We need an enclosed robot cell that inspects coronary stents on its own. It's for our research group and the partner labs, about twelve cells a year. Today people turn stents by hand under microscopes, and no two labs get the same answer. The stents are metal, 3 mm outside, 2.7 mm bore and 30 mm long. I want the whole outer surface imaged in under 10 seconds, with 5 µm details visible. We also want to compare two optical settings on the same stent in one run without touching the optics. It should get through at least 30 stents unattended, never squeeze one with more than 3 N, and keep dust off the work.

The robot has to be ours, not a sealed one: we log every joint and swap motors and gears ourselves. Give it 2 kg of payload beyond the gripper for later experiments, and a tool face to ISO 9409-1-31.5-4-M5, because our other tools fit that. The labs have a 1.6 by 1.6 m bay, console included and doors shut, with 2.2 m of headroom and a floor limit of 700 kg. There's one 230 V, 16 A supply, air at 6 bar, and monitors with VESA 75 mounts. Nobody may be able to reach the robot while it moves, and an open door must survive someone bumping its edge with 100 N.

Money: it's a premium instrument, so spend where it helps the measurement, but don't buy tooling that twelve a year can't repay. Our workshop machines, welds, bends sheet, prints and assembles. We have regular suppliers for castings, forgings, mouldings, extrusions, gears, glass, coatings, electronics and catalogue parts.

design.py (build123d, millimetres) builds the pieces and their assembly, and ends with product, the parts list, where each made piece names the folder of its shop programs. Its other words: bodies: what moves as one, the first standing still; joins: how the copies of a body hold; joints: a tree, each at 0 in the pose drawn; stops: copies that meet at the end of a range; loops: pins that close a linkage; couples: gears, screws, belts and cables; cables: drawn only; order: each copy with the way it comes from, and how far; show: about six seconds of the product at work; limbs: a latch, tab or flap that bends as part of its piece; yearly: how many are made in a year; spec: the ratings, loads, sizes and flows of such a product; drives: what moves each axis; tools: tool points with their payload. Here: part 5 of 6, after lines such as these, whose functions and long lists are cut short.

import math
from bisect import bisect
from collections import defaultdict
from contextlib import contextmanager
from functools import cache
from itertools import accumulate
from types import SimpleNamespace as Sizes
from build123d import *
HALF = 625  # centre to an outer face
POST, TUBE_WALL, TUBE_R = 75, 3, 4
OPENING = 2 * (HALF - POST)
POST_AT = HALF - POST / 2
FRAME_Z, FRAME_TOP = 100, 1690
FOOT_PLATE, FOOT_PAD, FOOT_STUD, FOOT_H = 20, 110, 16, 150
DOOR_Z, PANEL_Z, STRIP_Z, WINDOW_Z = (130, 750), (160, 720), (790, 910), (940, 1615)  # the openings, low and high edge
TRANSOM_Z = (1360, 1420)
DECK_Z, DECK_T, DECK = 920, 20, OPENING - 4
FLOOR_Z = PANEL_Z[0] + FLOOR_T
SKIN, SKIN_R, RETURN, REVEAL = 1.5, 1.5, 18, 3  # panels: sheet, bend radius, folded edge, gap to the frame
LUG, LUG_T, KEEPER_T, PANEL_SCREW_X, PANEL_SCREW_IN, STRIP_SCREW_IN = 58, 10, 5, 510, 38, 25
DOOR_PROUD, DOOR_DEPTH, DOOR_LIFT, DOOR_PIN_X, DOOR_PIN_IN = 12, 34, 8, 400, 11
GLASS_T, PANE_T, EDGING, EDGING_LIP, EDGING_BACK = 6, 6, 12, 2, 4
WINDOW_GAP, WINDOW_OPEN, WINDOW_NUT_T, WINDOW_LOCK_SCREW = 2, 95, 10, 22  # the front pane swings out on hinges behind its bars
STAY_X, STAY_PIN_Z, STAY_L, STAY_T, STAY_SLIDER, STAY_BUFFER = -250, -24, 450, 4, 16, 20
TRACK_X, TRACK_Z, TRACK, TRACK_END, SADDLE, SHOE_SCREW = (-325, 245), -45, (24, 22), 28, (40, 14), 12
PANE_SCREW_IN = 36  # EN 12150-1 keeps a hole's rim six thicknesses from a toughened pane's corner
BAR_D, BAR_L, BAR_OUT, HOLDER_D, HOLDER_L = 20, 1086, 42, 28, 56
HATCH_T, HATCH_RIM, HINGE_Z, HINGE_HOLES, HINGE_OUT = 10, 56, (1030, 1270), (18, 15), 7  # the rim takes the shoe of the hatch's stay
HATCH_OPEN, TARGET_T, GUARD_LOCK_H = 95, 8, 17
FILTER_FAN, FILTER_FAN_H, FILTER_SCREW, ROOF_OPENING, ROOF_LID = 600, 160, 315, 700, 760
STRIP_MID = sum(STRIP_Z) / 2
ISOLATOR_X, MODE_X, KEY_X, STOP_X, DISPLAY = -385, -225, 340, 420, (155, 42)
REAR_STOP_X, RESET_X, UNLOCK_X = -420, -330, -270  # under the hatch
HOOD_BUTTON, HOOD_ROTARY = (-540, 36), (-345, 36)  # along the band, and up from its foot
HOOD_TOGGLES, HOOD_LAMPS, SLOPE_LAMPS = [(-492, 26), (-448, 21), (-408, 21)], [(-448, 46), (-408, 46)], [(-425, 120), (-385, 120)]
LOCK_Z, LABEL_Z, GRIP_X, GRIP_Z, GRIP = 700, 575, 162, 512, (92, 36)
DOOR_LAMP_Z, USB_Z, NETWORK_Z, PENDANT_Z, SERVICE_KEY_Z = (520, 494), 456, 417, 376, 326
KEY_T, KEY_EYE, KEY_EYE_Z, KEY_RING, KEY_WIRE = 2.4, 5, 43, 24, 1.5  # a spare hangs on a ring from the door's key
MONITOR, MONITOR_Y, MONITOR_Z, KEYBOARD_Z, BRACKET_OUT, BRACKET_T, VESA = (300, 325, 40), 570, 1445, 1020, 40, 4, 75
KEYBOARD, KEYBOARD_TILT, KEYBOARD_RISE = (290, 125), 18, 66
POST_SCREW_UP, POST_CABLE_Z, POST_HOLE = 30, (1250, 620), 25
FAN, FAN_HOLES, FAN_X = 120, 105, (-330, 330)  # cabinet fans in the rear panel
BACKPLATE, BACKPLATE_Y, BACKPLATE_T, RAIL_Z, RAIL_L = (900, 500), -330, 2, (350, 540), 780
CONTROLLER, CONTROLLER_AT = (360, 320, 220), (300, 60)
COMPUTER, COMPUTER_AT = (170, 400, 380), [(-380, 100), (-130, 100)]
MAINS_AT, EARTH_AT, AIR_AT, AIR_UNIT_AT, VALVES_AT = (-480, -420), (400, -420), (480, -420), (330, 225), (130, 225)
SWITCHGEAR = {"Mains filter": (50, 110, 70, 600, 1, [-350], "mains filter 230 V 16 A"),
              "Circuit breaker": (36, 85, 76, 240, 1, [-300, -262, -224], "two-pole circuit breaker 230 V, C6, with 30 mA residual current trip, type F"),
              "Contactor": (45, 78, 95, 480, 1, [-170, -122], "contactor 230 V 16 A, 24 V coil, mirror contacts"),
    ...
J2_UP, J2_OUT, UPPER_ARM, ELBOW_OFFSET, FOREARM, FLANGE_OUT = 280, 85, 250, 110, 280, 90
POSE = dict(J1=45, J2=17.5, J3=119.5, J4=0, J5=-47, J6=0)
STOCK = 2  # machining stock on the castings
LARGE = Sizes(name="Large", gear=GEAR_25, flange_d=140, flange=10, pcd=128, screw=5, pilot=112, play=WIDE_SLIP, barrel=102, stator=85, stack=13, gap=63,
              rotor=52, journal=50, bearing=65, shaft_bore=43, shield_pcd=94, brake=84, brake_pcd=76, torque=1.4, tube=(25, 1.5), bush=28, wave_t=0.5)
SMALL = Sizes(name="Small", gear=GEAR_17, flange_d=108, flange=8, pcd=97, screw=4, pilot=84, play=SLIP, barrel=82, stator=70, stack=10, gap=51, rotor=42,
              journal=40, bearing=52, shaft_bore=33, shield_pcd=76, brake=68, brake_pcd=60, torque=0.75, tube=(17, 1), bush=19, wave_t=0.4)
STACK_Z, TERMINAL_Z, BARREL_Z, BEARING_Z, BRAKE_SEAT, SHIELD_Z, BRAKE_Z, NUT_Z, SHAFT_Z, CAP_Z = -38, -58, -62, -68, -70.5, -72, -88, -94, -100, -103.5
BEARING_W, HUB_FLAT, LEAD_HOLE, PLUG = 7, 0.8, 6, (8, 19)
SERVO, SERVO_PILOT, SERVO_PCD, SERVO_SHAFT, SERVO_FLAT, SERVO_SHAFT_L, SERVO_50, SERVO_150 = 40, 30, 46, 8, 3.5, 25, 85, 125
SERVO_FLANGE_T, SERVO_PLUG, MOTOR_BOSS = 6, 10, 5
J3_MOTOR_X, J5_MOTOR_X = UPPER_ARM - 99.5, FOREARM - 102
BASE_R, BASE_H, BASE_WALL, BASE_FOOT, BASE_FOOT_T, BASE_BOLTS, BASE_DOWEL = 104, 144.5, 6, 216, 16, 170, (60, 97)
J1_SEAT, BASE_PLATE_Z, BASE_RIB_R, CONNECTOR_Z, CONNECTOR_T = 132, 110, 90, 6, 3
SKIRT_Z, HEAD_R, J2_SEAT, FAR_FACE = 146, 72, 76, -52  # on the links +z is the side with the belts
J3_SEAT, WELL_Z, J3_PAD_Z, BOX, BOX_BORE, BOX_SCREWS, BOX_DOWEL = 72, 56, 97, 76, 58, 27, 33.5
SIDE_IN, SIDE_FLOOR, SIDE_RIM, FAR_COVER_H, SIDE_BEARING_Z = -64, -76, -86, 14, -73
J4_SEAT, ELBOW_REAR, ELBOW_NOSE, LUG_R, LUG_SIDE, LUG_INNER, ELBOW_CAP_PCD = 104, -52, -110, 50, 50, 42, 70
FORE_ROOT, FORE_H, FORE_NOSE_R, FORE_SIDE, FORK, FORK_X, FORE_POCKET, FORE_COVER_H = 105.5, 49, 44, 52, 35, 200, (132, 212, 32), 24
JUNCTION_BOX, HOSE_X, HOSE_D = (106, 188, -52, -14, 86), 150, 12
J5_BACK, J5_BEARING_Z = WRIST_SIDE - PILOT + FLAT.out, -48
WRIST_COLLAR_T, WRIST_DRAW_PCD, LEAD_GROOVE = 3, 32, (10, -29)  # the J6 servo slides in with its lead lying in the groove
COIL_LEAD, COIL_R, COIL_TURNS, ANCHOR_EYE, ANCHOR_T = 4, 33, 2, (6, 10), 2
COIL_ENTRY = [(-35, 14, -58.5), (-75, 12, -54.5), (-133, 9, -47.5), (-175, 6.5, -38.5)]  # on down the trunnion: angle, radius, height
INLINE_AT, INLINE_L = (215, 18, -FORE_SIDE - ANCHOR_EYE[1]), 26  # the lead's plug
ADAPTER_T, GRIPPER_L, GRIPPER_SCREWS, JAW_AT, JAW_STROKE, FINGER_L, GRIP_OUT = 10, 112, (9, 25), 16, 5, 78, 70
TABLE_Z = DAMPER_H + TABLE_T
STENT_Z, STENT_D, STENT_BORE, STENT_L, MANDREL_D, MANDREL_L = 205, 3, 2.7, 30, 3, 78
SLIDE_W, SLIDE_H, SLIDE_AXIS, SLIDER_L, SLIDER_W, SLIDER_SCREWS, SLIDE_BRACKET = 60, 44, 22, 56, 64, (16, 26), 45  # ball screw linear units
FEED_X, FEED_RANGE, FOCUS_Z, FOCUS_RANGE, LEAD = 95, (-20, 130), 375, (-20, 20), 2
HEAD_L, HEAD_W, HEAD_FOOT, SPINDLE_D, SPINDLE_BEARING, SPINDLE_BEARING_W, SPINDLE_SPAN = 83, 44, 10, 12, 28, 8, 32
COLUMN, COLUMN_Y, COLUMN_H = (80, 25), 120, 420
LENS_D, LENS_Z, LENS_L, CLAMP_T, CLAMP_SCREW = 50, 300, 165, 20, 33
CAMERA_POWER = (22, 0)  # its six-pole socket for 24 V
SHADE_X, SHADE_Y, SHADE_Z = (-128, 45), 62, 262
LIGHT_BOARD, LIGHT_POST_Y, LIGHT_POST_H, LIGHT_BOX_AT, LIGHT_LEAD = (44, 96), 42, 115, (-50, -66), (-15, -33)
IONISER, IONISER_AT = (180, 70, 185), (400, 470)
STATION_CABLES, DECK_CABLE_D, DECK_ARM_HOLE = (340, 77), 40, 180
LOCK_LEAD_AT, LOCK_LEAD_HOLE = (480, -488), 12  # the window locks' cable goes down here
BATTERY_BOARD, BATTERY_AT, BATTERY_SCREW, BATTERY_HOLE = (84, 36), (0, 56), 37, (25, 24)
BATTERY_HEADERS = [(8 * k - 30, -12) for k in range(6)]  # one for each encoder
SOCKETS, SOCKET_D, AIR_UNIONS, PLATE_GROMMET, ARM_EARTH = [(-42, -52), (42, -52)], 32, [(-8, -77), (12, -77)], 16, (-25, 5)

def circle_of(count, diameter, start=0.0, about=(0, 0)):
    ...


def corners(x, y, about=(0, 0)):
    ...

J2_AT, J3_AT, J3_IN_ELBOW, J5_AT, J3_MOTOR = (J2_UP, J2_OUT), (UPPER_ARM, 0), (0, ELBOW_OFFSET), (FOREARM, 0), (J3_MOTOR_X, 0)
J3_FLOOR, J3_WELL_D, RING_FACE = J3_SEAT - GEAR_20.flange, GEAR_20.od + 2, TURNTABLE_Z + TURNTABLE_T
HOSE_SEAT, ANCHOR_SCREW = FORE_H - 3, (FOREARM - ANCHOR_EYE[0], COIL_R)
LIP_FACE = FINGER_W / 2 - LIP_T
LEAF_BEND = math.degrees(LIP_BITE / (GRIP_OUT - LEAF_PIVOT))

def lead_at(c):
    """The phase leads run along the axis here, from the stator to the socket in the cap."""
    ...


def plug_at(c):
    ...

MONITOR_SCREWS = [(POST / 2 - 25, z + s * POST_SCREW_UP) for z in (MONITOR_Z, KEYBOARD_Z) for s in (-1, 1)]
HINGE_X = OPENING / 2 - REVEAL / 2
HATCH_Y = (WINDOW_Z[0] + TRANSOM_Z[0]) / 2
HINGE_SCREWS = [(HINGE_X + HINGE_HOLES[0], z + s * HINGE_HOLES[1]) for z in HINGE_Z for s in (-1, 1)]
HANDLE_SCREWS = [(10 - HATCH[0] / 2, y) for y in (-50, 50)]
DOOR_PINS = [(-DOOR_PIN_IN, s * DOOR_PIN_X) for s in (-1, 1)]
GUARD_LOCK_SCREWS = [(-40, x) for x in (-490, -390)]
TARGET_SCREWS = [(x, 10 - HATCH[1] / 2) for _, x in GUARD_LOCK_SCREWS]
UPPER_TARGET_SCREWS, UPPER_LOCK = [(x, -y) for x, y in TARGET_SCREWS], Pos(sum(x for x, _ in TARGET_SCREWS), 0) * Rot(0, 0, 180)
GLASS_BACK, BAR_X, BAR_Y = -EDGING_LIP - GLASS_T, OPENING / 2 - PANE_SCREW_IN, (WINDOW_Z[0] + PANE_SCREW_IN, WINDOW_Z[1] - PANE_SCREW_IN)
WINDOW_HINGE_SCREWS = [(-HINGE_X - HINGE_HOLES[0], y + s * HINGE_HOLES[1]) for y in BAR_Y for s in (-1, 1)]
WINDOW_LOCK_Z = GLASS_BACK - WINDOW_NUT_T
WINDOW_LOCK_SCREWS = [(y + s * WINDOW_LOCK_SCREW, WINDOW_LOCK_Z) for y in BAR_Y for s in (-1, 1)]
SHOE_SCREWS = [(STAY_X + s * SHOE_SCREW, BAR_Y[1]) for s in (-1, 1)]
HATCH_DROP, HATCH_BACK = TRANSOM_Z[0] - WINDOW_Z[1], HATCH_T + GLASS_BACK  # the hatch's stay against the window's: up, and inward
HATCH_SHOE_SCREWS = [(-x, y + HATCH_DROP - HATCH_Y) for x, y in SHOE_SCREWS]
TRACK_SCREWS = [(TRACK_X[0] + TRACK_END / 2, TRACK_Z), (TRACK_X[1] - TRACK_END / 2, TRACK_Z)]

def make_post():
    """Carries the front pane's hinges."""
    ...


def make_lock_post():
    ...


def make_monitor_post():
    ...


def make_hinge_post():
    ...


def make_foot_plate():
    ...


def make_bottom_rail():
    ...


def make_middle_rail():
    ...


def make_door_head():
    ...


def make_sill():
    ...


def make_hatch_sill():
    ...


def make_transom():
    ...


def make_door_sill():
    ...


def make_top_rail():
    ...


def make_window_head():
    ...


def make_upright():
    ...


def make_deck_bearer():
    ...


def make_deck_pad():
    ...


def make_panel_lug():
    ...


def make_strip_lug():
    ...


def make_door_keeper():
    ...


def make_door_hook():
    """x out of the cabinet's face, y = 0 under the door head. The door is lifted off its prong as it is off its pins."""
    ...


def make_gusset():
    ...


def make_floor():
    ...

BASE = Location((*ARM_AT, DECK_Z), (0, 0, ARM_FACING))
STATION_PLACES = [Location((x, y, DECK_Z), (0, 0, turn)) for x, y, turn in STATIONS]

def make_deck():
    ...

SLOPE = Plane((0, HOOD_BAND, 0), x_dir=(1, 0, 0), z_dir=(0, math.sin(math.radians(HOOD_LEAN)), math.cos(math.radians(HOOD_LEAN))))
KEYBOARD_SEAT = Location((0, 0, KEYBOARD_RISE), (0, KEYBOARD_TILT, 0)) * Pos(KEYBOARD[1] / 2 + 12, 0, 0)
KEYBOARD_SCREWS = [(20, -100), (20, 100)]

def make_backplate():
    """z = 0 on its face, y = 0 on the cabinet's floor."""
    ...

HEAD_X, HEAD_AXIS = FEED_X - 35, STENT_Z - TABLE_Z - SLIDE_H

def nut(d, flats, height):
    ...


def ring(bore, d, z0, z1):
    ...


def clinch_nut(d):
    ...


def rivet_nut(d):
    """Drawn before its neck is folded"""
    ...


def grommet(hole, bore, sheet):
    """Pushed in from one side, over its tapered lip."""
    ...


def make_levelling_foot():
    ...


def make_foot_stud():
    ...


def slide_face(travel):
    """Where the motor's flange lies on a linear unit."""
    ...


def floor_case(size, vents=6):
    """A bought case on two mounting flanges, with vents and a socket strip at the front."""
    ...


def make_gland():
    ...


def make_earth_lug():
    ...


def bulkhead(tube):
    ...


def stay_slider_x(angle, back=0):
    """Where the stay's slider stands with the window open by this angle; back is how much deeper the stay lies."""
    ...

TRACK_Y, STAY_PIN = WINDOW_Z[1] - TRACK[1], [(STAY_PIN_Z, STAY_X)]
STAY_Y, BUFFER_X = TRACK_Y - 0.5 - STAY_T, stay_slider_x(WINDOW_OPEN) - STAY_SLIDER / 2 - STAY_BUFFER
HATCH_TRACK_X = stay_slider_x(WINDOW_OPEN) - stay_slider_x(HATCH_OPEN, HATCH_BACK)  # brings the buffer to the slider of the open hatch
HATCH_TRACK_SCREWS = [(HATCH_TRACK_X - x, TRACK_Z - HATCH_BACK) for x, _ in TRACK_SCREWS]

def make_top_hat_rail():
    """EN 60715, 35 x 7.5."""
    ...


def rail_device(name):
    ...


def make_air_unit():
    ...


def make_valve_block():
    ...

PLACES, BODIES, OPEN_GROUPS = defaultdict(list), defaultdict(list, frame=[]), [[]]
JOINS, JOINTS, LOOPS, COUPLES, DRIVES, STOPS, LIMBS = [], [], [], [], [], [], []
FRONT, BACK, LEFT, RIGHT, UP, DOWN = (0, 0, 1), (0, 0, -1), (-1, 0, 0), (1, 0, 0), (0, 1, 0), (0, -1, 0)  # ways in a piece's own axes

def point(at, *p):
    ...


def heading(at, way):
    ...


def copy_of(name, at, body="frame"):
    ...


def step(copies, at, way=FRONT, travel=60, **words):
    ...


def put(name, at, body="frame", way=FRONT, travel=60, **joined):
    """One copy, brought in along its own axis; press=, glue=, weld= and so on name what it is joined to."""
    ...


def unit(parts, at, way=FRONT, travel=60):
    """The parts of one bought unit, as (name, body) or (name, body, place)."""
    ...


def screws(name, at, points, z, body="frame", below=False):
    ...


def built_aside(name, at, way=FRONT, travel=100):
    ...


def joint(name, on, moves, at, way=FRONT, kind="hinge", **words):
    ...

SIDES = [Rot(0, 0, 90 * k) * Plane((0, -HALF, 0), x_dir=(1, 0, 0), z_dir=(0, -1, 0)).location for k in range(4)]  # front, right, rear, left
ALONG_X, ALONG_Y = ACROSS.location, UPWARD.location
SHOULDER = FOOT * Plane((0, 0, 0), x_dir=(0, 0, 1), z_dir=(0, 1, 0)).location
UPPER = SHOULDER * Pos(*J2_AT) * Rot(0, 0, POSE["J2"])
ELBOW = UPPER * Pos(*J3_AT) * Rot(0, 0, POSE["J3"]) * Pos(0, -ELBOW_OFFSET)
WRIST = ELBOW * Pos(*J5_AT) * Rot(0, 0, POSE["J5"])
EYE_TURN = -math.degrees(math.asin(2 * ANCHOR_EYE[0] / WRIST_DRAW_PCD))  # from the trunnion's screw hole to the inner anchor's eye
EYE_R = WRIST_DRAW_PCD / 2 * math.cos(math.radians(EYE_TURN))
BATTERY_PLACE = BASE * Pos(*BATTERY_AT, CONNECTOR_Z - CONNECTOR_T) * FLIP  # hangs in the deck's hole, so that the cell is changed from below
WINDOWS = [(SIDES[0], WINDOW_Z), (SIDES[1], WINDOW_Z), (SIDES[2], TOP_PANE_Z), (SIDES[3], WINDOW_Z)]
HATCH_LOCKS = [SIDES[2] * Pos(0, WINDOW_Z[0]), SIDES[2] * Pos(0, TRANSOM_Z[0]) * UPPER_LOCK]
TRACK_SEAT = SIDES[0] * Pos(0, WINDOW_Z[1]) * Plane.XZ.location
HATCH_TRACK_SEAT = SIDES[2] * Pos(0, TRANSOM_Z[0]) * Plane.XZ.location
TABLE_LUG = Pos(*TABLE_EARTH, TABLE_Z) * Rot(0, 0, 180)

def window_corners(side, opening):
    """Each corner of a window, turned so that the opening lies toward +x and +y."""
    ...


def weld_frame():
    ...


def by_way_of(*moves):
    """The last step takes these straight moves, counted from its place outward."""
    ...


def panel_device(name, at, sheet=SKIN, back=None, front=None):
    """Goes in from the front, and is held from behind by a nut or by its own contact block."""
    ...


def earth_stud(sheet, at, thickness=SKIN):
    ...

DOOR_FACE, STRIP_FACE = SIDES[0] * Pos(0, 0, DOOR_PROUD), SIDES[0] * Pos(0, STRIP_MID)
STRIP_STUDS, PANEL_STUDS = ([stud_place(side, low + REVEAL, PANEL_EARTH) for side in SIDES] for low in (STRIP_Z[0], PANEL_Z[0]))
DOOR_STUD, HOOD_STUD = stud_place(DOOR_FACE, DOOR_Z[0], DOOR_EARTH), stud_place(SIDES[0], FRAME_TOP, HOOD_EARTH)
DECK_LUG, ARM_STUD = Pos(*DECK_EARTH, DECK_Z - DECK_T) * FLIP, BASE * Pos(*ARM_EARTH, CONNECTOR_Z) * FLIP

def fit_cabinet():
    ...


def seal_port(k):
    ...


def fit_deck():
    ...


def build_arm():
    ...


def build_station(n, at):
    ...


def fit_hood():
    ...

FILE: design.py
def edge_window(k, depth, turn=Pos()):
    side, opening = WINDOWS[k]
    for name, at in (("Long edging", side * Pos(0, opening[0])), ("Long edging", side * Pos(0, opening[1]) * Rot(0, 0, 180)),
                     *(("Short edging" if k == 2 else "Side edging", side * Pos(s * OPENING / 2, sum(opening) / 2) * Rot(0, 0, 90 * s)) for s in (-1, 1))):
        yield put(name, at * Pos(0, 0, depth) * turn, way=BACK if depth else FRONT)


def fit_glazing():
    for k, (side, opening) in list(enumerate(WINDOWS))[1:]:
        glass = put("Top pane" if k == 2 else "Pane", side * Pos(0, sum(opening) / 2, GLASS_BACK))
        JOINS.extend([strip, glass, "glue"] for strip in edge_window(k, 0))
        for corner in window_corners(side, opening):
            put("Corner plate", corner * Pos(0, 0, -EDGING_LIP))
        screws("Button screw M6x16", side, corners(BAR_X, (opening[1] - opening[0]) / 2 - PANE_SCREW_IN, (0, sum(opening) / 2)), 0)


def fit_window():
    """The front pane opens, for the reject bin and the first station. It shuts against its edging, which is glued into the frame."""
    front, seats = SIDES[0], ("Sill-1", "Window head-1", "Post-1", "Lock post-1")
    _, buffer, arm, _ = unit([("Stay track", "frame"), ("Stay buffer", "frame"), ("Stay arm", "stay"), ("Stay shoe", "window")], front, travel=100)
    screws("Screw M5x30", TRACK_SEAT, TRACK_SCREWS, TRACK[1] - 6)
    JOINS.extend([strip, seat, "glue"] for strip, seat in zip(edge_window(0, GLASS_BACK - EDGING_LIP, Rot(0, 180, 0)), seats))
    lock, _ = [put("Window lock", front * Pos(OPENING / 2, y, WINDOW_LOCK_Z), way=LEFT, travel=25) for y in BAR_Y]
    screws("Button screw M5x20", front * ALONG_X, WINDOW_LOCK_SCREWS, OPENING / 2 - 6, below=True)
    with built_aside("window", front):
        glass = put("Front pane", front * Pos(0, sum(WINDOW_Z) / 2, GLASS_BACK), "window")
        for corner in window_corners(*WINDOWS[0])[1:3]:
            put("Corner plate", corner * Pos(0, 0, -EDGING_LIP), "window")
        put("Bar saddle", front * Pos(STAY_X, BAR_Y[1], BAR_OUT) * Rot(0, 90, 0), "window", LEFT)
        for y in BAR_Y:
            leaves = unit([("Window hinge fixed leaf", "frame"), ("Window hinge moving leaf", "window")], front * Pos(-HINGE_X, y) * Rot(0, 0, 180))
            JOINS.append([leaves[1], glass, "glue"])
            with built_aside(f"bar at {y}", front):
                put("Upper bar" if y == BAR_Y[1] else "Bar", front * Pos(0, y, BAR_OUT), "window")
                for s in (-1, 1):
                    put("Bar holder", front * Pos(s * BAR_X, y), "window", (s, 0, 0))
            put("Glass nut", front * Pos(-BAR_X, y, WINDOW_LOCK_Z), "window", BACK)
            put("Window target", front * Pos(BAR_X, y, WINDOW_LOCK_Z), "window", BACK)
            screws("Screw M6x70", front, [(-BAR_X, y), (BAR_X, y)], HOLDER_L, "window")
    screws("Button screw M5x20", front, WINDOW_HINGE_SCREWS, 6)
    screws("Screw M5x50", front, SHOE_SCREWS, GLASS_BACK - STAY_T, "window", below=True)
    joint("window", "frame", "window", front * Pos(-HINGE_X, sum(WINDOW_Z) / 2, HINGE_OUT), DOWN, range=[0, WINDOW_OPEN], holds_by=list(leaves))
    joint("stay", "window", "stay", front * Pos(STAY_X, STAY_Y + STAY_T / 2, STAY_PIN_Z), UP)
    LOOPS.append({"between": ["frame", "stay"], "at": point(front, stay_slider_x(0), TRACK_Y + 9, TRACK_Z), "axis": heading(front, UP), "type": "slot",
                  "along": heading(front, RIGHT)})
    STOPS.extend([{"joint": "window", "at": 0, "between": ["Window target-1", lock]}, {"joint": "window", "at": WINDOW_OPEN, "between": [arm, buffer]}])

def fit_hatch():
    rear, hatch = SIDES[2], SIDES[2] * Pos(0, HATCH_Y)
    for at in HATCH_LOCKS:  # one at each free corner
        lock = put("Guard lock", at)
        screws("Screw M5x30", at * ALONG_Y, GUARD_LOCK_SCREWS, GUARD_LOCK_H)
    with built_aside("hatch", rear):
        frame = put("Hatch frame", hatch, "hatch")
        put("Hatch pane", hatch * Pos(0, 0, -HATCH_T - PANE_T), "hatch", BACK,
            glue=frame)  # on acrylic foam tape, which lets it grow with the heat; the tape is left off
        for at in (hatch, hatch * UPPER_LOCK):
            target = put("Lock target", at, "hatch", BACK)
            screws("Button screw M5x16", at, TARGET_SCREWS, 0, "hatch")
        put("Hatch handle", hatch * Pos(HANDLE_SCREWS[0][0], 0), "hatch")
        screws("Button screw M5x20", hatch, HANDLE_SCREWS, -HATCH_T, "hatch", below=True)
        # The window's stay, turned round for a hinge on the other side
        track = rear * Pos(HATCH_TRACK_X, HATCH_DROP, TRACK_Z - HATCH_BACK) * Rot(0, 180, 0) * Pos(0, 0, -TRACK_Z)
        pin, from_pin = rear * Pos(-STAY_X, HATCH_DROP, STAY_PIN_Z - HATCH_BACK), Pos(-STAY_X, 0, -STAY_PIN_Z)
        lean = math.degrees(math.asin((STAY_PIN_Z - TRACK_Z) / STAY_L))
        _, buffer, arm, _ = unit([("Stay track", "frame", track), ("Stay buffer", "frame", track),
                                  ("Stay arm", "hatch stay", pin * Rot(0, 180 - 2 * lean, 0) * from_pin), ("Stay shoe", "hatch", pin * from_pin)], rear, BACK)
        screws("Screw M5x12", hatch, HATCH_SHOE_SCREWS, -HATCH_T - STAY_T, "hatch", below=True)
        for z in HINGE_Z:
            leaves = unit([("Hinge fixed leaf", "frame"), ("Hinge moving leaf", "hatch")], rear * Pos(HINGE_X, z))
            screws("Button screw M5x16", rear, [(HINGE_X - HINGE_HOLES[0], z + s * HINGE_HOLES[1]) for s in (-1, 1)], 6, "hatch")
    screws("Button screw M5x20", rear, HINGE_SCREWS, 6)
    for at, way in zip(HATCH_TRACK_SCREWS, (-1, 1)):  # in through the side openings, which are glazed later
        screws("Screw M5x30", HATCH_TRACK_SEAT, [at], TRACK[1] - 6)
        by_way_of((0, 0, -60), (0, -60, 0), (way * 600, 0, 0))
    joint("hatch", "frame", "hatch", rear * Pos(HINGE_X, HATCH_Y, HINGE_OUT), UP, range=[0, HATCH_OPEN], holds_by=list(leaves))
    joint("hatch stay", "hatch", "hatch stay", pin * Pos(0, STAY_Y + STAY_T / 2), UP)
    LOOPS.append({"between": ["frame", "hatch stay"], "at": point(rear, -stay_slider_x(0, HATCH_BACK), TRACK_Y + 9 + HATCH_DROP, TRACK_Z - HATCH_BACK),
                  "axis": heading(rear, UP), "type": "slot", "along": heading(rear, RIGHT)})
    STOPS.extend([{"joint": "hatch", "at": 0, "between": [target, lock]}, {"joint": "hatch", "at": HATCH_OPEN, "between": [arm, buffer]}])


def fit_panels():
    with built_aside("control strip", STRIP_FACE):
        strip = earth_stud(put("Control strip", STRIP_FACE), STRIP_STUDS[0])
        panel_device("Isolator", STRIP_FACE * Pos(ISOLATOR_X, 0), front="Isolator knob")
        panel_device("Rotary switch", STRIP_FACE * Pos(MODE_X, 0))
        panel_device("Key switch", STRIP_FACE * Pos(KEY_X, 0), front="Key")
        panel_device("Stop button", STRIP_FACE * Pos(STOP_X, 0), front="Stop mushroom")
        bezel, _ = unit([("Display", "frame"), ("Display glass", "frame")], STRIP_FACE)
        JOINS.append([bezel, strip, "snap"])
    screws("Panel screw M10x12", STRIP_FACE, corners(PANEL_SCREW_X, STRIP_Z[1] - STRIP_MID - STRIP_SCREW_IN), 0)
    screws("Screw M6x16", SIDES[0] * ALONG_Y, DOOR_PINS, DOOR_Z[0])  # their heads locate the door, which stands on its sill and leans on its hooks
    with built_aside("door", DOOR_FACE):
        door = earth_stud(put("Door", DOOR_FACE), DOOR_STUD)
        for s in (-1, 1):
            put("Door grip", DOOR_FACE * Pos(s * GRIP_X, GRIP_Z), snap=door)
        put("Warning label", DOOR_FACE * Pos(0, LABEL_Z), glue=door)
        for y in DOOR_LAMP_Z:
            panel_device("Door lamp", DOOR_FACE * Pos(0, y), back="Panel nut M12")
        for name, y in (("USB port", USB_Z), ("Network port", NETWORK_Z), ("Pendant plug", PENDANT_Z), ("Cam lock", LOCK_Z)):
            panel_device(name, DOOR_FACE * Pos(0, y), back="Panel nut M22")
        panel_device("Key switch", DOOR_FACE * Pos(0, SERVICE_KEY_Z), front="Key")
    by_way_of((0, 0, DOOR_LIFT - 1), (0, -80, 0))
    hang = (KEY_EYE - KEY_WIRE) / 2 - 0.1 + KEY_RING / 2  # from an eye to the ring's centre
    centre = DOOR_FACE * Pos(0, SERVICE_KEY_Z - hang, KEY_EYE_Z)
    spare = put("Spare key", centre * Pos(0, -hang) * Rot(-90, 0, 0) * Pos(0, 0, -KEY_EYE_Z), way=RIGHT)
    loop, = step([copy_of("Key ring", centre)], centre, in_place="threaded")
    JOINS.extend([loop, key, "linked"] for key in (f"Key-{len(PLACES['Key'])}", spare))
    put("Lock cam", DOOR_FACE * Pos(0, LOCK_Z))
    by_way_of((0, 15, 0), (0, 0, -100), (0, 100, 0), (700, 0, 0))
    for k, side in enumerate(SIDES[1:], 1):
        strip, lower = side * Pos(0, STRIP_MID), side * Pos(0, sum(PANEL_Z) / 2)
        with built_aside(f"strip {k}", strip):
            earth_stud(put("Rear strip" if k == 2 else "Side strip", strip), STRIP_STUDS[k])
            if k == 2:
                panel_device("Stop button", strip * Pos(REAR_STOP_X, 0), front="Stop mushroom")
                for x in (RESET_X, UNLOCK_X):
                    panel_device("Push button", strip * Pos(x, 0), front="Push button cap")
        screws("Panel screw M10x12", strip, corners(PANEL_SCREW_X, STRIP_Z[1] - STRIP_MID - STRIP_SCREW_IN), 0)
        with built_aside(f"panel {k}", lower):
            earth_stud(put("Rear panel" if k == 2 else "Side panel", lower), PANEL_STUDS[k])
            for x in FAN_X * (k == 2):
                put("Cabinet fan", lower * Pos(x, 0, -SKIN), way=BACK)
                screws("Button screw M4x10", lower, corners(FAN_HOLES / 2, FAN_HOLES / 2, (x, 0)), 0)
        screws("Panel screw M10x12", lower, corners(PANEL_SCREW_X, (PANEL_Z[1] - PANEL_Z[0]) / 2 - PANEL_SCREW_IN), 0)


def fit_console():
    for z in (MONITOR_Z, KEYBOARD_Z):
        corner, plate = Pos(HALF, HALF, z), Pos(HALF + BRACKET_OUT, MONITOR_Y, z)
        with built_aside(f"console at {z}", corner, UP, 200):
            put("Console bracket", corner)
            if z == MONITOR_Z:
                unit([("Monitor", "frame"), ("Screen", "frame")], plate * ALONG_X)
            else:
                put("Keyboard tray", plate, way=RIGHT)
                put("Keyboard", plate * KEYBOARD_SEAT)
                screws("Button screw M4x12", plate * KEYBOARD_SEAT, KEYBOARD_SCREWS, -BRACKET_T, below=True)
            screws(f"Button screw M4x{12 if z == MONITOR_Z else 8}", plate * ALONG_X, corners(VESA / 2, VESA / 2), -BRACKET_T, below=True)
        screws("Button screw M6x20", corner * ALONG_Y, [(s * POST_SCREW_UP, MONITOR_SCREWS[0][0] - POST / 2) for s in (-1, 1)], BRACKET_T)


def lay_out():
    weld_frame()
    fit_cabinet()
    fit_deck()
    for n, at in enumerate(STATION_PLACES, 1):
        build_station(n, at)
    with built_aside("arm", BASE, travel=60):
        build_arm()
    for bolt in corners(BASE_BOLTS / 2, BASE_BOLTS / 2):
        screws("Screw M8x30", BASE, [bolt], BASE_FOOT_T - STOCK)
    by_way_of((0, 0, 34), (-100, 200, 0))  # the last one lies under the upper arm
    fit_hood()
    fit_panels()
    fit_window()
    fit_hatch()
    fit_glazing()
    fit_console()


def copies(name, piece):
    return [piece.moved(at) for at in PLACES[name]]


lay_out()

# Supply rails
#   230 V 16 A mains: cord, gland, isolator, filter, three C6 breakers with residual current trips.
#     The cord's earth core ends on the unswitched earth terminal of the isolator, which earths the filter and, by a wire of its own, the terminal strip.
#     From that strip earth goes by a wire each to the frame, the deck, both station tables, the arm's base, the hood, the door and every outer panel.
#     Every motor has an earth core in its cable. The ceiling and the roof lid take their earth through screws and clinch nuts.
#     Breaker 1: the arm controller, 1200 W.  Breaker 2: both contactors in series, then the six servo drivers, 600 W.
#     Breaker 3: terminal strip, for both computers (600 W), the filter fan (90 W) and the control supply (390 W).
#   24 V 15 A from the control supply, to the fuse block alone. Its channels, with the thinnest cores that they feed:
#     PLC with display, lamps, valves and light controllers 3 A (0.25 mm2); safety relay with the four guard locks 3 A (0.25); network switch 1 A;
#     the six drivers' control and brakes 3 A (0.5); each cabinet fan 1 A (0.25); ioniser 1 A (0.25); each camera 1 A (0.25); monitor 2 A (0.5).
#   200 V 12 A, 24 V 3 A and 5 V 1 A inside the arm controller; 3.6 V from the battery board keeps the encoders' turn counts.
#   Air at 6 bar: inlet, air unit with pressure switch (PLC input), valve block (PLC outputs), two unions under the arm, two tubes to the gripper.
# Loads, each with its driver and cable. A hybrid cable has three phases and earth, two brake cores of 0.14 mm2 and four encoder cores of 0.08 mm2.
#   In the arm it has a battery pair too, which fills the twelve-pole plugs at the motors. In the base each pair leaves its cable for a header of its own on
#     the battery board, so the counts are kept with the harness unplugged. Socket 1 takes J1 to J4 (40 of 41 poles), socket 2 J5, J6 and the tool (23).
#     The cables are drawn through the joints with bare crimp contacts, and the plugs' housings go on afterward.
#   J1, J2 (200 V, 2.2 A rated, 3.9 A peak, on 0.34 mm2) and J4 (200 V, 1.7 A, on 0.25 mm2): arm controller channels 1, 2 and 4, by the first harness
#     and one hybrid cable each to the socket in the encoder cap; from there leads go to the stator, the brake and the encoder.
#   J3 (200 V, 1.2 A rated, 3.5 A peak), J5 and J6 (200 V, 2 A peak), on 0.25 mm2: channels 3, 5 and 6, one hybrid cable each to the servo's plug.
#   Gripper sensor: controller input, by the second harness and the tool lead, which loops out of the forearm's box and runs on in the tool hose.
#   Feed, spindle and focus servos of both stations (200 V, 2 A peak): drivers 1 to 6, one hybrid cable each, with brake, encoder and home switch.
#     The drivers are chained three times: 230 V on their lower row; safe torque off, and the PLC's bus with 24 V, on their upper row.
#   Cameras: 24 V by a lead each to the power socket; Camera Link to one computer each, whose frame grabber takes its line trigger from the spindle's driver.
#   Ring light and light board: the station's light controller, which the PLC sets.
# Stop circuit
#   The two stop buttons and the four guard locks each open both channels of the safety relay. It drops both contactors and the safe torque off
#   inputs of the arm controller and the drivers, and all brakes fall in. Power comes back only on the reset button under the hatch.
#   The unlock button there, or the key on the front strip, asks to open a guard: the PLC ends the cycle, and the relay cuts the drives and frees the locks.
#   The arm controller's safety-rated zone monitor keeps arm and tool 50 mm inside the panes, and J6 within half a turn each way while the hose is on.
#   It lets J3 pass 150 degrees only with J4 at 0, since the forearm folds between the upper arm's sides only when it is not rolled.
# Ducts and ties are left off
CABLES, WORLD = [], Pos()
BEND, DUCT_Y, DUCT_Z = 3.6, -490, 755  # bend radius in diameters; the wiring runs before the switchgear and under the deck
AIR, EARTH = "#2f6fd0 plastic", "#9ac21e plastic"


def cable(d, *legs, finish="black rubber", then=()):
    """Straight runs with round bends; a leg is a body, a place, and the corners as seen from that place; then: a hose that it runs on in."""
    bends = [(body, Vector(point(at, *p))) for body, at, *points in legs for p in points]
    ways = [(b - a).normalized() for (_, a), (_, b) in zip(bends, bends[1:])]
    through = [(*bends[0], ways[0])]
    for (body, p), a, b in zip(bends[1:], ways, ways[1:]):
        run = BEND * d * math.tan(math.radians(a.get_angle(b)) / 2)
        through += [(body, p - a * run, a), (body, p + b * run, b)] if run > 0.5 else [(body, p, a)]
    through.append((*bends[-1], ways[-1]))
    CABLES.append({"d": d, "finish": finish, "through": [[body, [round(v, 2) for v in p], [round(v, 4) for v in way]]
        for body, p, way in through] + list(then)})
    return CABLES[-1]["through"]


def fixed(*points, at=WORLD):
    return "frame", at, *points


def backward(leg):
    return *leg[:2], *leg[:1:-1]


def terminal(name, k=0, row=1, aside=0, via=DUCT_Z):
    """The way into the upper or lower terminals of a device on the rails, from the height via."""
    _, h, d, _, level, xs, _ = SWITCHGEAR[name]
    x, z = xs[k] + aside, RAIL_Z[level] + row * (h / 2 - 8)
    return fixed(*[(x, DUCT_Y, via)] * bool(via), (x, DUCT_Y, z), (x, BACKPLATE_Y - 0.7 * d - 8, z))


def socket(size, at, k, via=DUCT_Z, floor=FLOOR_Z, out=55):
    """The way into one of the three sockets of a bought case."""
    x, y, z = at[0] + 40 * k, at[1] - size[1] / 2 - 8, floor + size[2] - 30
    return fixed((x, y - out, via), (x, y - out, z), (x, y, z))


def wire_cabinet():
    face, (x, y) = -HALF + SKIN, MAINS_AT
    cable(10, fixed((x, HALF + 60, 5), (x, y, 5), (x, y, 620), (ISOLATOR_X - 12, DUCT_Y - 20, DUCT_Z), (ISOLATOR_X - 12, DUCT_Y - 20, STRIP_MID),
                    (ISOLATOR_X - 12, face + 60, STRIP_MID)))
    cable(8, fixed((ISOLATOR_X + 12, face + 60, STRIP_MID), (ISOLATOR_X + 12, DUCT_Y, STRIP_MID)), terminal("Mains filter"))
    cable(4, fixed((ISOLATOR_X, face + 60, STRIP_MID - 16), (ISOLATOR_X, DUCT_Y, STRIP_MID - 16), (ISOLATOR_X, DUCT_Y, DUCT_Z)),
          terminal("Terminal strip", 0, 1, 45), finish=EARTH)
    mains = [*((("Mains filter", 0, -1), ("Circuit breaker", k, 1)) for k in range(3)), (("Circuit breaker", 1, -1), ("Contactor", 0, 1)),
             (("Contactor", 0, -1), ("Contactor", 1, -1)), (("Contactor", 1, 1), ("Servo driver", 5, -1, 8)),
             *((("Servo driver", k, -1, 8), ("Servo driver", k + 1, -1, -8)) for k in range(5)),
             (("Circuit breaker", 2, -1), ("Terminal strip", 0, -1, -45)), (("Terminal strip", 0, -1, -30), ("Control supply", 0, -1))]
    fused = [(("Control supply", 0, 1), ("Fuse block", 0, -1)), (("Fuse block", 0, 1, -28), ("Servo driver", 5, 1, 14)),
             (("Fuse block", 0, 1, -20), ("Safety relay", 0, -1, 16)), (("Fuse block", 0, 1, -12), ("Logic controller", 0, -1, -68)),
             (("Fuse block", 0, 1, -4), ("Network switch", 0, -1, -8))]
    safe = [(("Safety relay", 0, -1, -16), ("Contactor", 1, -1, 12)), (("Safety relay", 0, -1, -11), ("Contactor", 0, -1, 12)),
            (("Safety relay", 0, -1, -5), ("Servo driver", 5, 1, 5)), (("Safety relay", 0, 1, 17), ("Logic controller", 0, 1, -60)),
            *((("Servo driver", k, 1, 5), ("Servo driver", k + 1, 1, -5)) for k in range(5))]
    bus = [(("Logic controller", 0, -1, 60), ("Network switch", 0, -1)), (("Logic controller", 0, -1, -60), ("Servo driver", 5, 1, 10)),
           *((("Servo driver", k, 1, 14), ("Servo driver", k + 1, 1, -14)) for k in range(5))]
    for start, end in mains + fused + safe + bus:
        cable(4, backward(terminal(*start, via=None)), terminal(*end, via=None))
    cable(4, backward(terminal("Terminal strip", 0, -1, 50, None)),
          fixed((EARTH_AT[0] - 45, DUCT_Y, FLOOR_Z + 3), (EARTH_AT[0] - 45, EARTH_AT[1], FLOOR_Z + 3), (EARTH_AT[0] - 18, EARTH_AT[1], FLOOR_Z + 3)),
          finish=EARTH)
    lugs = [(at * Pos(0, 0, SKIN), inward) for studs, inward in ((STRIP_STUDS, 72), (PANEL_STUDS[1:], 84)) for at in studs]
    lugs += [(DECK_LUG, 0), (ARM_STUD * Pos(0, 0, CONNECTOR_T), 0)]
    cable(4, fixed((-18, 0, SKIN + 3), (-45, 0, SKIN + 3), (-45, 0, 70), at=DOOR_STUD), fixed((-440, -520, 200), (-120, -520, 200), (-120, -520, 728)),
          terminal("Terminal strip", 0, 1, -16, 728), finish=EARTH)  # the loop lets the door be set aside
    for k, (at, inward) in enumerate(lugs):
        x, y, _ = point(at, -45, inward, 3)
        cable(4, fixed((-18, 0, 3), (-45, 0, 3), *[(-45, inward, 3)] * bool(inward), at=at), fixed((x, y, 728)),
              terminal("Terminal strip", 0, 1, 4 * k - 12, 728), finish=EARTH)
    cable(8, backward(terminal("Circuit breaker", 0, -1, via=690)), socket(CONTROLLER, CONTROLLER_AT, -1, 690))
    cable(5, backward(terminal("Safety relay", 0, -1, 6, 705)), socket(CONTROLLER, CONTROLLER_AT, -1.2, 705))
    cable(5, backward(terminal("Network switch", 0, -1, 8, 705)), socket(CONTROLLER, CONTROLLER_AT, 0.24, 705))
    for k, at in enumerate(COMPUTER_AT):
        cable(7, backward(terminal("Terminal strip", 0, 1, 10 * k - 50, 720)), socket(COMPUTER, at, 1, 720))
        cable(5, backward(terminal("Network switch", 0, 1, 8 * k - 8, 735)), socket(COMPUTER, at, 0.8, 735))
        cable(4, backward(terminal("Servo driver", 3 * k + 1, 1, 10, 705)), socket(COMPUTER, at, -0.2, 705))
    for x, depth, end in ((STOP_X, 45, ("Safety relay", 0, 1, 6)), (KEY_X, 45, ("Safety relay", 0, 1, 12)), (0, 28.5, ("Logic controller", 0, 1, -45)),
                          (MODE_X, 45, ("Logic controller", 0, 1, -35))):
        cable(5, fixed((x, face + depth, STRIP_MID), (x, DUCT_Y, STRIP_MID), (x, DUCT_Y, DUCT_Z)), terminal(*end))
    for k, x in enumerate((REAR_STOP_X, RESET_X, UNLOCK_X)):
        down = HALF - POST - 7.5
        cable(4, fixed((-x, -face - 45, STRIP_MID), (-x, down, STRIP_MID), (-x, down, 700)), terminal("Safety relay", 0, 1, -8 - 5 * k, 700))
    door = -HALF - DOOR_PROUD
    for k, (z, depth, end) in enumerate([(USB_Z, 15, socket(COMPUTER, COMPUTER_AT[1], 0.2, 680)), (NETWORK_Z, 15, terminal("Network switch", 0, 1, 8, 680)),
                                         (PENDANT_Z, 15, socket(CONTROLLER, CONTROLLER_AT, -0.8, 680)),
                                         (SERVICE_KEY_Z, 45 + SKIN, terminal("Logic controller", 0, 1, -25, 680)),
                                         *((z, 15, terminal("Logic controller", 0, 1, -15, 680)) for z in DOOR_LAMP_Z)]):
        y = 6 * k - 560
        cable(4, fixed((0, door + depth, z), (0, y, z), (0, y, 200), (-80, y, 200), (-80, y, 680)), end)  # the loop lets the door be set aside
    for x in FAN_X:
        top = sum(PANEL_Z) / 2 + FAN / 2
        cable(3, fixed((x, HALF - 20, top), (x, HALF - 20, 680), (x, 450, 680), (x, 450, DUCT_Z)), terminal("Fuse block", 0, 1, 12 + x / 80))
    post, out = -POST_AT + 6, POST_CABLE_Z[1]
    down_the_post = [(post, post, FRAME_TOP + 40), (post - 20, post - 6, out + 80), (post - 20, post - 6, out), (post + 110, post - 6, out)]
    cable(7, fixed((-FILTER_FAN / 2, 0, FRAME_TOP + 40), (post + 60, 0, FRAME_TOP + 40), *down_the_post), terminal("Terminal strip", 0, 1, -20, out))
    for (x, up), depth in [(HOOD_BUTTON, 45), (HOOD_ROTARY, 45)] + [(at, 15 - SKIN) for at in HOOD_TOGGLES + HOOD_LAMPS]:
        cable(3, fixed((x, face + depth, FRAME_TOP + up), (x, face + 90, FRAME_TOP + up), (post, face + 90, FRAME_TOP + 40), *down_the_post),
              terminal("Logic controller", 0, 1, x / 12 + 55, out))
    cable(4, fixed((-18, 0, SKIN + 3), (-45, 0, SKIN + 3), (-45, 70, 40), at=HOOD_STUD), fixed((post, face + 90, FRAME_TOP + 40), *down_the_post),
          terminal("Terminal strip", 0, 1, 55, out), finish=EARTH)
    for at in SLOPE_LAMPS:
        cable(3, fixed((*at, -15), (*at, -80), at=SIDES[0] * Pos(0, FRAME_TOP) * SLOPE.location), fixed(*down_the_post),
              terminal("Logic controller", 0, 1, 35, out))
    back, entry, keys = HALF + BRACKET_OUT, POST_CABLE_Z[0], KEYBOARD_Z + KEYBOARD_RISE - 2
    for d, lane, start in ((7, 4, [(back, MONITOR_Y + 80, MONITOR_Z - 100), (POST_AT, MONITOR_Y + 100, MONITOR_Z - 100), (POST_AT, HALF + 45, entry + 4)]),
                           (4, -4, [(back + 30, MONITOR_Y + KEYBOARD[0] / 2, keys), (back + 30, MONITOR_Y + 185, keys), (POST_AT, HALF + 24, keys),
                                    (POST_AT, HALF + 24, entry - 4)])):
        cable(d, fixed(*start, (POST_AT, POST_AT - 10, entry + lane), (POST_AT + 12, POST_AT, out + 80), (POST_AT + 12, POST_AT, out + lane),
                       (450, POST_AT, out + lane)), socket(COMPUTER, COMPUTER_AT[1], lane / 20 - 1, out + lane))
    x, y, z = POST_AT + 5.5, POST_AT - 5.5, MONITOR_Z - 112  # the monitor's 24 V
    cable(4, fixed((back, MONITOR_Y + 80, z), (x, MONITOR_Y + 90, z), (x, HALF + 35, entry - 2), (x, POST_AT - 10, entry - 2), (x + 12, y, out + 80),
                   (x + 12, y, out - 2), (440, y, out - 2)), terminal("Fuse block", 0, 1, -36, DUCT_Z))
    (x, z), air_y = AIR_UNIT_AT, BACKPLATE_Y - 26
    cable(8, fixed((AIR_AT[0], HALF + 60, 4), (*AIR_AT, 4), (*AIR_AT, PANEL_Z[0] - 14)), finish=AIR)
    cable(8, fixed((*AIR_AT, PANEL_Z[0] + 15), (*AIR_AT, z), (AIR_AT[0] - 50, air_y - 12, z), (x + 35, air_y - 12, z)), finish=AIR)
    cable(8, fixed((x - 35, air_y + 12, z), (VALVES_AT[0] + 36, air_y + 12, z)), finish=AIR)
    for x, depth in ((AIR_UNIT_AT[0], 48), (VALVES_AT[0] + 25, 50)):
        cable(4, fixed((x, BACKPLATE_Y - depth, z), (x, DUCT_Y, z)), terminal("Logic controller", 0, -1, x / 10, 420))


def through_deck(at, k, end, high=85):
    x, y = seal_port(k)
    return fixed((x, y, high), (x, y, DUCT_Z - DECK_Z), at=at), end


def wire_station(n, at):
    side, encoder, (x, y) = 18.5, SERVO_50 - 9, LIGHT_BOX_AT
    feed, spindle = FEED_X + slide_face(FEED_RANGE) - encoder, HEAD_X + HEAD_L + encoder
    focus, low = FOCUS_Z - slide_face(FOCUS_RANGE) + encoder, TABLE_Z + SLIDE_AXIS
    drivers = [terminal("Servo driver", 3 * (n - 1) + k) for k in range(3)]
    cable(6, fixed((feed, side, low), (feed, SHADE_Y - 9, low), (200, SHADE_Y - 9, low), at=at), *through_deck(at, 4, drivers[0]))
    cable(6, (f"feed {n}", at, (spindle, side, STENT_Z), (spindle, 135, STENT_Z)), fixed((STATION_CABLES[0] + 12, 135, STENT_Z - 30), at=at),
          *through_deck(at, 0, drivers[1]))
    cable(6, fixed((side, COLUMN_Y - SLIDE_AXIS, focus), (60, COLUMN_Y - SLIDE_AXIS, focus), (60, COLUMN_Y - SLIDE_AXIS, low), at=at),
          *through_deck(at, 3, drivers[2]))
    top = LENS_Z + LENS_L + 56
    cable(6, (f"focus {n}", at, (0, 14, top), (0, 14, top + 70)), fixed((75, 112, top + 70), (75, 112, low), at=at),
          *through_deck(at, 2, socket(COMPUTER, COMPUTER_AT[n - 1], 0)))
    cable(4, (f"focus {n}", at, (*CAMERA_POWER, top), (*CAMERA_POWER, top + 60)), fixed((82, 105, top + 60), (82, 105, low + 20), at=at),
          *through_deck(at, 6, terminal("Fuse block", 0, 1, 26 + 8 * n), low + 20))
    cable(3, (f"focus {n}", at, (-50, 0, LENS_Z + 11), (x - 30, 0, LENS_Z + 11)), fixed((x - 30, y - 14, LENS_Z + 11), (x - 30, y - 14, TABLE_Z + 62), at=at))
    cable(3, fixed((*LIGHT_LEAD, TABLE_Z + LIGHT_POST_H), (*LIGHT_LEAD, TABLE_Z + 80), (LIGHT_LEAD[0], y, TABLE_Z + 80), (LIGHT_LEAD[0], y, TABLE_Z + 62),
                   at=at))
    cable(4, fixed((x + 40, y, 85), (STATION_CABLES[0] - 10, y, 85), at=at), *through_deck(at, 5, terminal("Logic controller", 0, 1, 40 + 6 * n)))
    cable(4, fixed((-18, 0, 3), at=at * TABLE_LUG), fixed((*STATION_CABLES, TABLE_Z + 3), (*STATION_CABLES, DUCT_Z - DECK_Z), at=at),
          terminal("Terminal strip", 0, 1, 26 + 5 * n), finish=EARTH)


def wire_guards():
    """The two locks of each guard are wired in series."""
    x, y, low, high = -GUARD_LOCK_SCREWS[0][1] + 12, HALF - 50, WINDOW_Z[0] + 8, TRANSOM_Z[0] - 8
    cable(5, fixed((x, y, high), (OPENING / 2 - 6, y, high), (OPENING / 2 - 6, y, low), (x, y, low)))
    cable(5, fixed((-GUARD_LOCK_SCREWS[1][1] - 12, y, low), (200, y, low), (170, 520, DECK_Z + 85)),
          *through_deck(STATION_PLACES[1], 1, terminal("Safety relay", 0, 1, -3)))
    x, y = OPENING / 2 - 20, -HALF - WINDOW_LOCK_Z + 35
    cable(5, fixed((x, y - 12, BAR_Y[1] - 16), (x, y - 12, BAR_Y[0] + 16)))
    cable(5, fixed((x, y, BAR_Y[0]), (x, y + 25, BAR_Y[0]), (*LOCK_LEAD_AT, BAR_Y[0]), (*LOCK_LEAD_AT, DUCT_Z)), terminal("Safety relay", 0, 1, 2))


def cartridge_leads(c, at, body):
    """Draws the leads from the socket to stator, brake and encoder, and gives the last leg of the cable that is plugged into it."""
    (x, _), r, out = plug_at(c), c.journal / 2 + 9, CAP_Z - 5
    cable(3, (body, at, (*lead_at(c), TERMINAL_Z), (*lead_at(c), NUT_Z)))
    cable(1.5, (body, at, (x, -6, BRAKE_Z), (x, -6, NUT_Z)))
    cable(1.5, (body, at, (-10, r, NUT_Z), (*circle_of(1, 2 * r, 135)[0], NUT_Z - 2), (x + 1, PLUG[1] / 2, NUT_Z - 3)))
    return body, at, (x - 26, 0, out), (x - PLUG[0] / 2, 0, out)


def wrist_coil():
    """From the forearm's anchor inward to the J6 servo. J5 winds or unwinds its 370 mm by a third of a turn, which bends the cores and does not twist them."""
    (outer, inner), hub = (z - ANCHOR_EYE[1] for z in (-FORE_SIDE, J5_BEARING_Z - WRIST_COLLAR_T)), WRIST * Rot(0, 0, EYE_TURN)
    sweep, steps = 360 * COIL_TURNS + 90 - POSE["J5"] - EYE_TURN, 20
    rows = [(sweep * f, EYE_R + (COIL_R - EYE_R) * f, inner + (outer - inner) * f) for f in (k / steps for k in range(steps, -1, -1))]
    points = [Vector(point(hub, *circle_of(1, 2 * r, turn)[0], z)) for turn, r, z in [*rows, *COIL_ENTRY, (0, 0, -SERVO / 2)]]
    run = [0, *accumulate((b - a).length for a, b in zip(points, points[1:]))]
    coil = Edge.make_spline(points, [Vector(heading(ELBOW, RIGHT)), Vector(heading(WRIST, FRONT))], parameters=run, scale=False)
    return [["forearm" if k < steps else "wrist", [round(v, 2) for v in p], [round(v, 4) for v in coil.tangent_at(p)]] for k, p in enumerate(points)]

def wire_arm():
    ports = [BASE * Rot(0, 0, math.degrees(math.atan2(y, x))) for x, y in SOCKETS]
    r, top, low, neck = math.hypot(*SOCKETS[0]), CONNECTOR_Z - CONNECTOR_T + 15, CONNECTOR_Z + 3, SHOULDER * Pos(*J2_AT) * Rot(0, 0, 232)
    for k in range(2):
        cable(13, backward(socket(CONTROLLER, CONTROLLER_AT, k, 540)), fixed((r, 0, DUCT_Z - DECK_Z), (r, 0, top - 51), at=ports[k]))
    headers = zip(BATTERY_HEADERS, circle_of(len(BATTERY_HEADERS), 6, 0, BATTERY_HOLE))

    def hybrid(d, *legs):
        """A motor's cable from its socket in the base, and the pair from the battery board that runs on in it to the encoder's plug."""
        (header, hole), (_, port, (x, y, _), _) = next(headers), legs[0]
        cable(1.5, fixed((*header, 9.6), (*header, 27), at=BATTERY_PLACE), fixed((*hole, -24), (*hole, top + 6), (hole[0], -hole[1], top + 6), at=BASE),
              fixed((x, y, top + 6), (x, y, top + 20), at=port), then=cable(d, *legs)[1:])

    hybrid(5.5, fixed((r, -9, top), (r, -9, 72), at=ports[0]), fixed((-88, 0, 72), (-88, 0, J1_SEAT + CAP_Z - 5), at=BASE),
           cartridge_leads(LARGE, BASE * Pos(0, 0, J1_SEAT), "frame"))

    def up_the_waist(k):
        x, y = circle_of(8, 13.6)[k]
        return fixed((x, y, low), at=BASE), ("shoulder", BASE, (x, y, RING_FACE + 14))

    def to_shoulder(port, lane, k):
        """A loop beside the motor leaves room to draw the connector plate out."""
        down = ports[port] * Rot(0, 0, 40 + 5 * lane if port else -62 - 5 * lane)
        return fixed((r + 7 * lane, 3, top), (r + 7 * lane, 3, 85), at=ports[port]), fixed((84 + 6 * lane, 0, 85), (84 + 6 * lane, 0, low),
            at=down), *up_the_waist(k)

    def to_upper_arm(lane):
        """Passes between the encoder cap and the shoulder's wall."""
        return ("shoulder", neck, (80, lane - 4, -22), (55, lane, -34.5), (0, lane, -34.5)), ("upper arm", neck, (0, lane, SIDE_RIM - 2))

    def to_elbow(lane):
        """The bow along the side plate holds 12 mm of slack; J2 and J3 together take up 8 at the ends of their ranges."""
        bow = ("upper arm", UPPER, (UPPER_ARM / 2, -lane - 40, SIDE_RIM - 2), (UPPER_ARM, -lane, SIDE_RIM - 2))
        return *to_upper_arm(lane), bow, ("elbow", UPPER, (UPPER_ARM, -lane, -15))

    def to_forearm(lane, k):
        y, z = circle_of(5, 9, 36)[k]
        return *to_elbow(lane), ("elbow", ELBOW, (-25, 50, 2 * z), (-25, y, z)), ("forearm", ELBOW, (turn, y, z))

    turn, (x0, x1, y0, y1, lid) = FORE_POCKET[0] + 13, JUNCTION_BOX
    hybrid(5.5, *to_shoulder(0, -1, 5), ("shoulder", SHOULDER, (198, 45, -5)), cartridge_leads(LARGE, SHOULDER * Pos(*J2_AT, J2_SEAT), "shoulder"))
    hybrid(4.5, *to_shoulder(0, 0, 4), *to_upper_arm(-12.6),
           ("upper arm", UPPER, (J3_MOTOR_X / 2, 38, SIDE_RIM - 2), (J3_MOTOR_X, 4, SIDE_RIM - 2),
            (J3_MOTOR_X, 4, J3_PAD_Z - MOTOR_BOSS - SERVO_150 - SERVO_PLUG)))
    hybrid(5, *to_shoulder(0, 1, 3), *to_elbow(-7.8), cartridge_leads(SMALL, ELBOW * ALONG_X * Pos(0, 0, J4_SEAT) * Rot(0, 0, 180), "elbow"))
    plug, (x, y, z) = FORE_SIDE - MOTOR_BOSS - SERVO_50 - SERVO_PLUG / 2, INLINE_AT
    hybrid(4.5, *to_shoulder(1, -1, 7), *to_forearm(-3, 3), ("forearm", ELBOW, (turn, -4, plug), (J5_MOTOR_X - PLUG[1] / 2, -4, plug)))
    hybrid(4.5, *to_shoulder(1, 0, 0), *to_forearm(1.5, 4), ("forearm", ELBOW, (turn, y, z), (x - INLINE_L / 2, y, z)))
    cable(COIL_LEAD, ("forearm", ELBOW, (x + INLINE_L / 2, y, z), (FOREARM - 44, y, z), (FOREARM - 22, COIL_R, z), (FOREARM - 12, COIL_R, z)),
          then=wrist_coil())
    hose = cable(HOSE_D, ("forearm", ELBOW, (HOSE_X, HOSE_SEAT + 16, -14), (HOSE_X, 100, -14), (170, 140, 70), (240, 155, 115), (310, 105, 130)),
                 ("wrist", WRIST, (25, 55, 115)), ("flange", WRIST, (136, -23, 75), (136, -23, 27)))  # slack for half a turn of J6 at either end of J5
    loop = (turn - 1, (y0 + y1) / 2 + 5, lid - 8), (x1 - 20, (y0 + y1) / 2, lid - 8), (x1 + 26, (y0 + y1) / 2, lid - 8), (x1 + 26, y0 - 24, lid - 6), (x0 + 27,
        y0 - 24, lid - 9), (x0 + 27, y1 - 9, lid - 9)
    cable(3, *to_shoulder(1, 1, 1), *to_forearm(5.3, 2),
          ("forearm", ELBOW, (turn - 1, -26, 25), *loop, (x0 + 34, -14, 24), (HOSE_X, 14, 18), (HOSE_X, 18, -10.7), (HOSE_X, HOSE_SEAT + 4, -10.7)), then=hose)
    for k, (lane, (u, v)) in enumerate(zip((-2.2, 2.2), AIR_UNIONS)):
        x, y, z = VALVES_AT[0] - 25, DUCT_Y - 12 + lane, VALVES_AT[1] + 8 * lane
        cable(4, fixed((x, BACKPLATE_Y - 50, z), (x, y, z), (x, y, 700)), fixed((u, v, 700 - DECK_Z), (u, v, top - 29), at=BASE), finish=AIR)
        bend = fixed((u, v, top), (u, v, 45), (u, v + 29, 45), (u, v + 29, low), at=BASE)
        cable(4, bend, *up_the_waist(6 - 4 * k), *to_forearm(8.8 + 4 * k, k),
              ("forearm", ELBOW, (HOSE_X + lane, 28, -14), (HOSE_X + lane, HOSE_SEAT + 4, -14)), finish=AIR, then=hose)


wire_cabinet()
for number, place in enumerate(STATION_PLACES, 1):
    wire_station(number, place)
wire_guards()
cable(5, backward(socket(IONISER, IONISER_AT, -1, DECK_Z + 110, DECK_Z, 20)), *through_deck(STATION_PLACES[1], 7, terminal("Fuse block", 0, 1, 26)))
wire_arm()

AXES = ("J1", "J2", "J3", "J4", "J5", "J6")
OVER_TRAY, IN_TRAY, CLEAR_OF_TRAY = (-73.7, 4.1, -41.1, 0, 127, -73.7), (-73.7, 2.9, -32.8, 0, 120, -73.7), (-38, 3, -32, 40, 45, -50)
OVER_STATION, BEFORE_MANDREL = (-32.2, 34.1, -32.9, 64.8, -22.2, -37.1), (-37.4, 59, -58.3, 60.5, -18.9, -35.8)
AT_TIP = (-40.312, 69.905, -78.782, 62.354, -12.408, -44.176)  # the notches lie on the mandrel's axis
HANDOVER_X, EASED = 80, 0.92
PUSHED_HOME = HANDOVER_X - LIP_FACE + STENT_L / 2


def move(seconds, pose=(), grip=None, **others):
    """grip: 1 with the jaws on their stop and the leaves bent round a stent, 0 with them open."""
    values = {**dict(zip(AXES, pose)), **{name.replace("_", " "): value for name, value in others.items()}}
    if grip is not None:
        values |= {f"{name} {k}": grip * full for name, full in (("grip", JAW_STROKE), ("leaf", LEAF_BEND)) for k in (1, 2)}
    return {"move": values, "seconds": seconds}


SHOW = [move(0.6, CLEAR_OF_TRAY, focus_1=12), move(0.8, OVER_TRAY, spin_1=120, feed_2=60), move(0.3, IN_TRAY, spin_1=190, feed_2=85),
        move(0.2, grip=1),
        move(0.4, OVER_TRAY, spin_1=260, feed_2=FEED_RANGE[1]), move(0.6, CLEAR_OF_TRAY, spin_1=360), move(0.4, OVER_STATION, feed_1=6),
        move(0.3, BEFORE_MANDREL, spin_1=420),
        move(0.2, AT_TIP, EASED, spin_1=460), move(0.5, feed_2=PUSHED_HOME, spin_1=560), move(0.2, grip=0), move(0.2, BEFORE_MANDREL, spin_1=600),
        move(0.3, OVER_STATION, spin_1=660),
        move(0.9, (0,) * 6, feed_2=0, focus_2=12, spin_1=720), move(1, spin_2=360, feed_1=FEED_RANGE[1] - 40, focus_1=0)]

if __name__ == "__main__":
    assembly = Compound(children=[
        *copies("Post", make_post()),  # Post
        *copies("Foot plate", make_foot_plate()),  # Foot plate
        *copies("Monitor post", make_monitor_post()),  # Monitor post
        *copies("Hinge post", make_hinge_post()),  # Hinge post
        *copies("Lock post", make_lock_post()),  # Lock post
        *copies("Door sill", make_door_sill()),  # Door sill
        *copies("Door head", make_door_head()),  # Door head
        *copies("Sill", make_sill()),  # Sill
        *copies("Top rail", make_top_rail()),  # Top rail
        *copies("Window head", make_window_head()),  # Window head
        *copies("Bottom rail", make_bottom_rail()),  # Bottom rail
        *copies("Middle rail", make_middle_rail()),  # Middle rail
        *copies("Hatch sill", make_hatch_sill()),  # Hatch sill
        *copies("Transom", make_transom()),  # Transom
        *copies("Floor", make_floor()),  # Floor
        *copies("Deck bearer", make_deck_bearer()),  # Deck bearer
        *copies("Deck pad", make_deck_pad()),  # Deck pad
        *copies("Upright", make_upright()),  # Upright
        *copies("Strip lug", make_strip_lug()),  # Strip lug
        *copies("Gusset", make_gusset()),  # Gusset
        *copies("Panel lug", make_panel_lug()),  # Panel lug
        *copies("Door keeper", make_door_keeper()),  # Door keeper
        *copies("Door hook", make_door_hook()),  # Door hook
        *copies("Rivet nut M6", rivet_nut(6)),  # Rivet nut M6
        *copies("Rivet nut M5", rivet_nut(5)),  # Rivet nut M5
        *copies("Post grommet", grommet(POST_HOLE, 19, TUBE_WALL)),  # Post grommet
        *copies("Foot stud", make_foot_stud()),  # Foot stud
        *copies("Levelling foot", make_levelling_foot()),  # Levelling foot
        *copies("Foot nut", nut(FOOT_STUD, 24, 8)),  # Foot nut
        *copies("Mains gland", make_gland()),  # Mains gland
        *copies("Panel nut M22", nut(22, 27, 5)),  # Panel nut M22
        *copies("Air inlet", bulkhead(8)),  # Air inlet
        *copies("Panel nut M12", nut(12, 15, 3)),  # Panel nut M12
        *copies("Arm controller", floor_case(CONTROLLER)),  # Arm controller
        *copies("Computer", floor_case(COMPUTER)),  # Computer
        *copies("Backplate", make_backplate()),  # Backplate
        *copies("Backplate nut", clinch_nut(4)),  # Backplate nut
        *copies("Top hat rail", make_top_hat_rail()),  # Top hat rail
        *copies("Servo driver", rail_device("Servo driver")),  # Servo driver
        *copies("Mains filter", rail_device("Mains filter")),  # Mains filter
        *copies("Circuit breaker", rail_device("Circuit breaker")),  # Circuit breaker
        *copies("Contactor", rail_device("Contactor")),  # Contactor
        *copies("Safety relay", rail_device("Safety relay")),  # Safety relay
        *copies("Control supply", rail_device("Control supply")),  # Control supply
        *copies("Logic controller", rail_device("Logic controller")),  # Logic controller
        *copies("Network switch", rail_device("Network switch")),  # Network switch
        *copies("Terminal strip", rail_device("Terminal strip")),  # Terminal strip
        *copies("Fuse block", rail_device("Fuse block")),  # Fuse block
        *copies("Air unit", make_air_unit()),  # Air unit
        *copies("Valve block", make_valve_block()),  # Valve block
        *copies("Earth lug", make_earth_lug()),  # Earth lug
        *copies("Lock washer", ring(5.1, 9.2, 0, 1.2)),  # Lock washer
        *copies("Deck", make_deck()),  # Deck
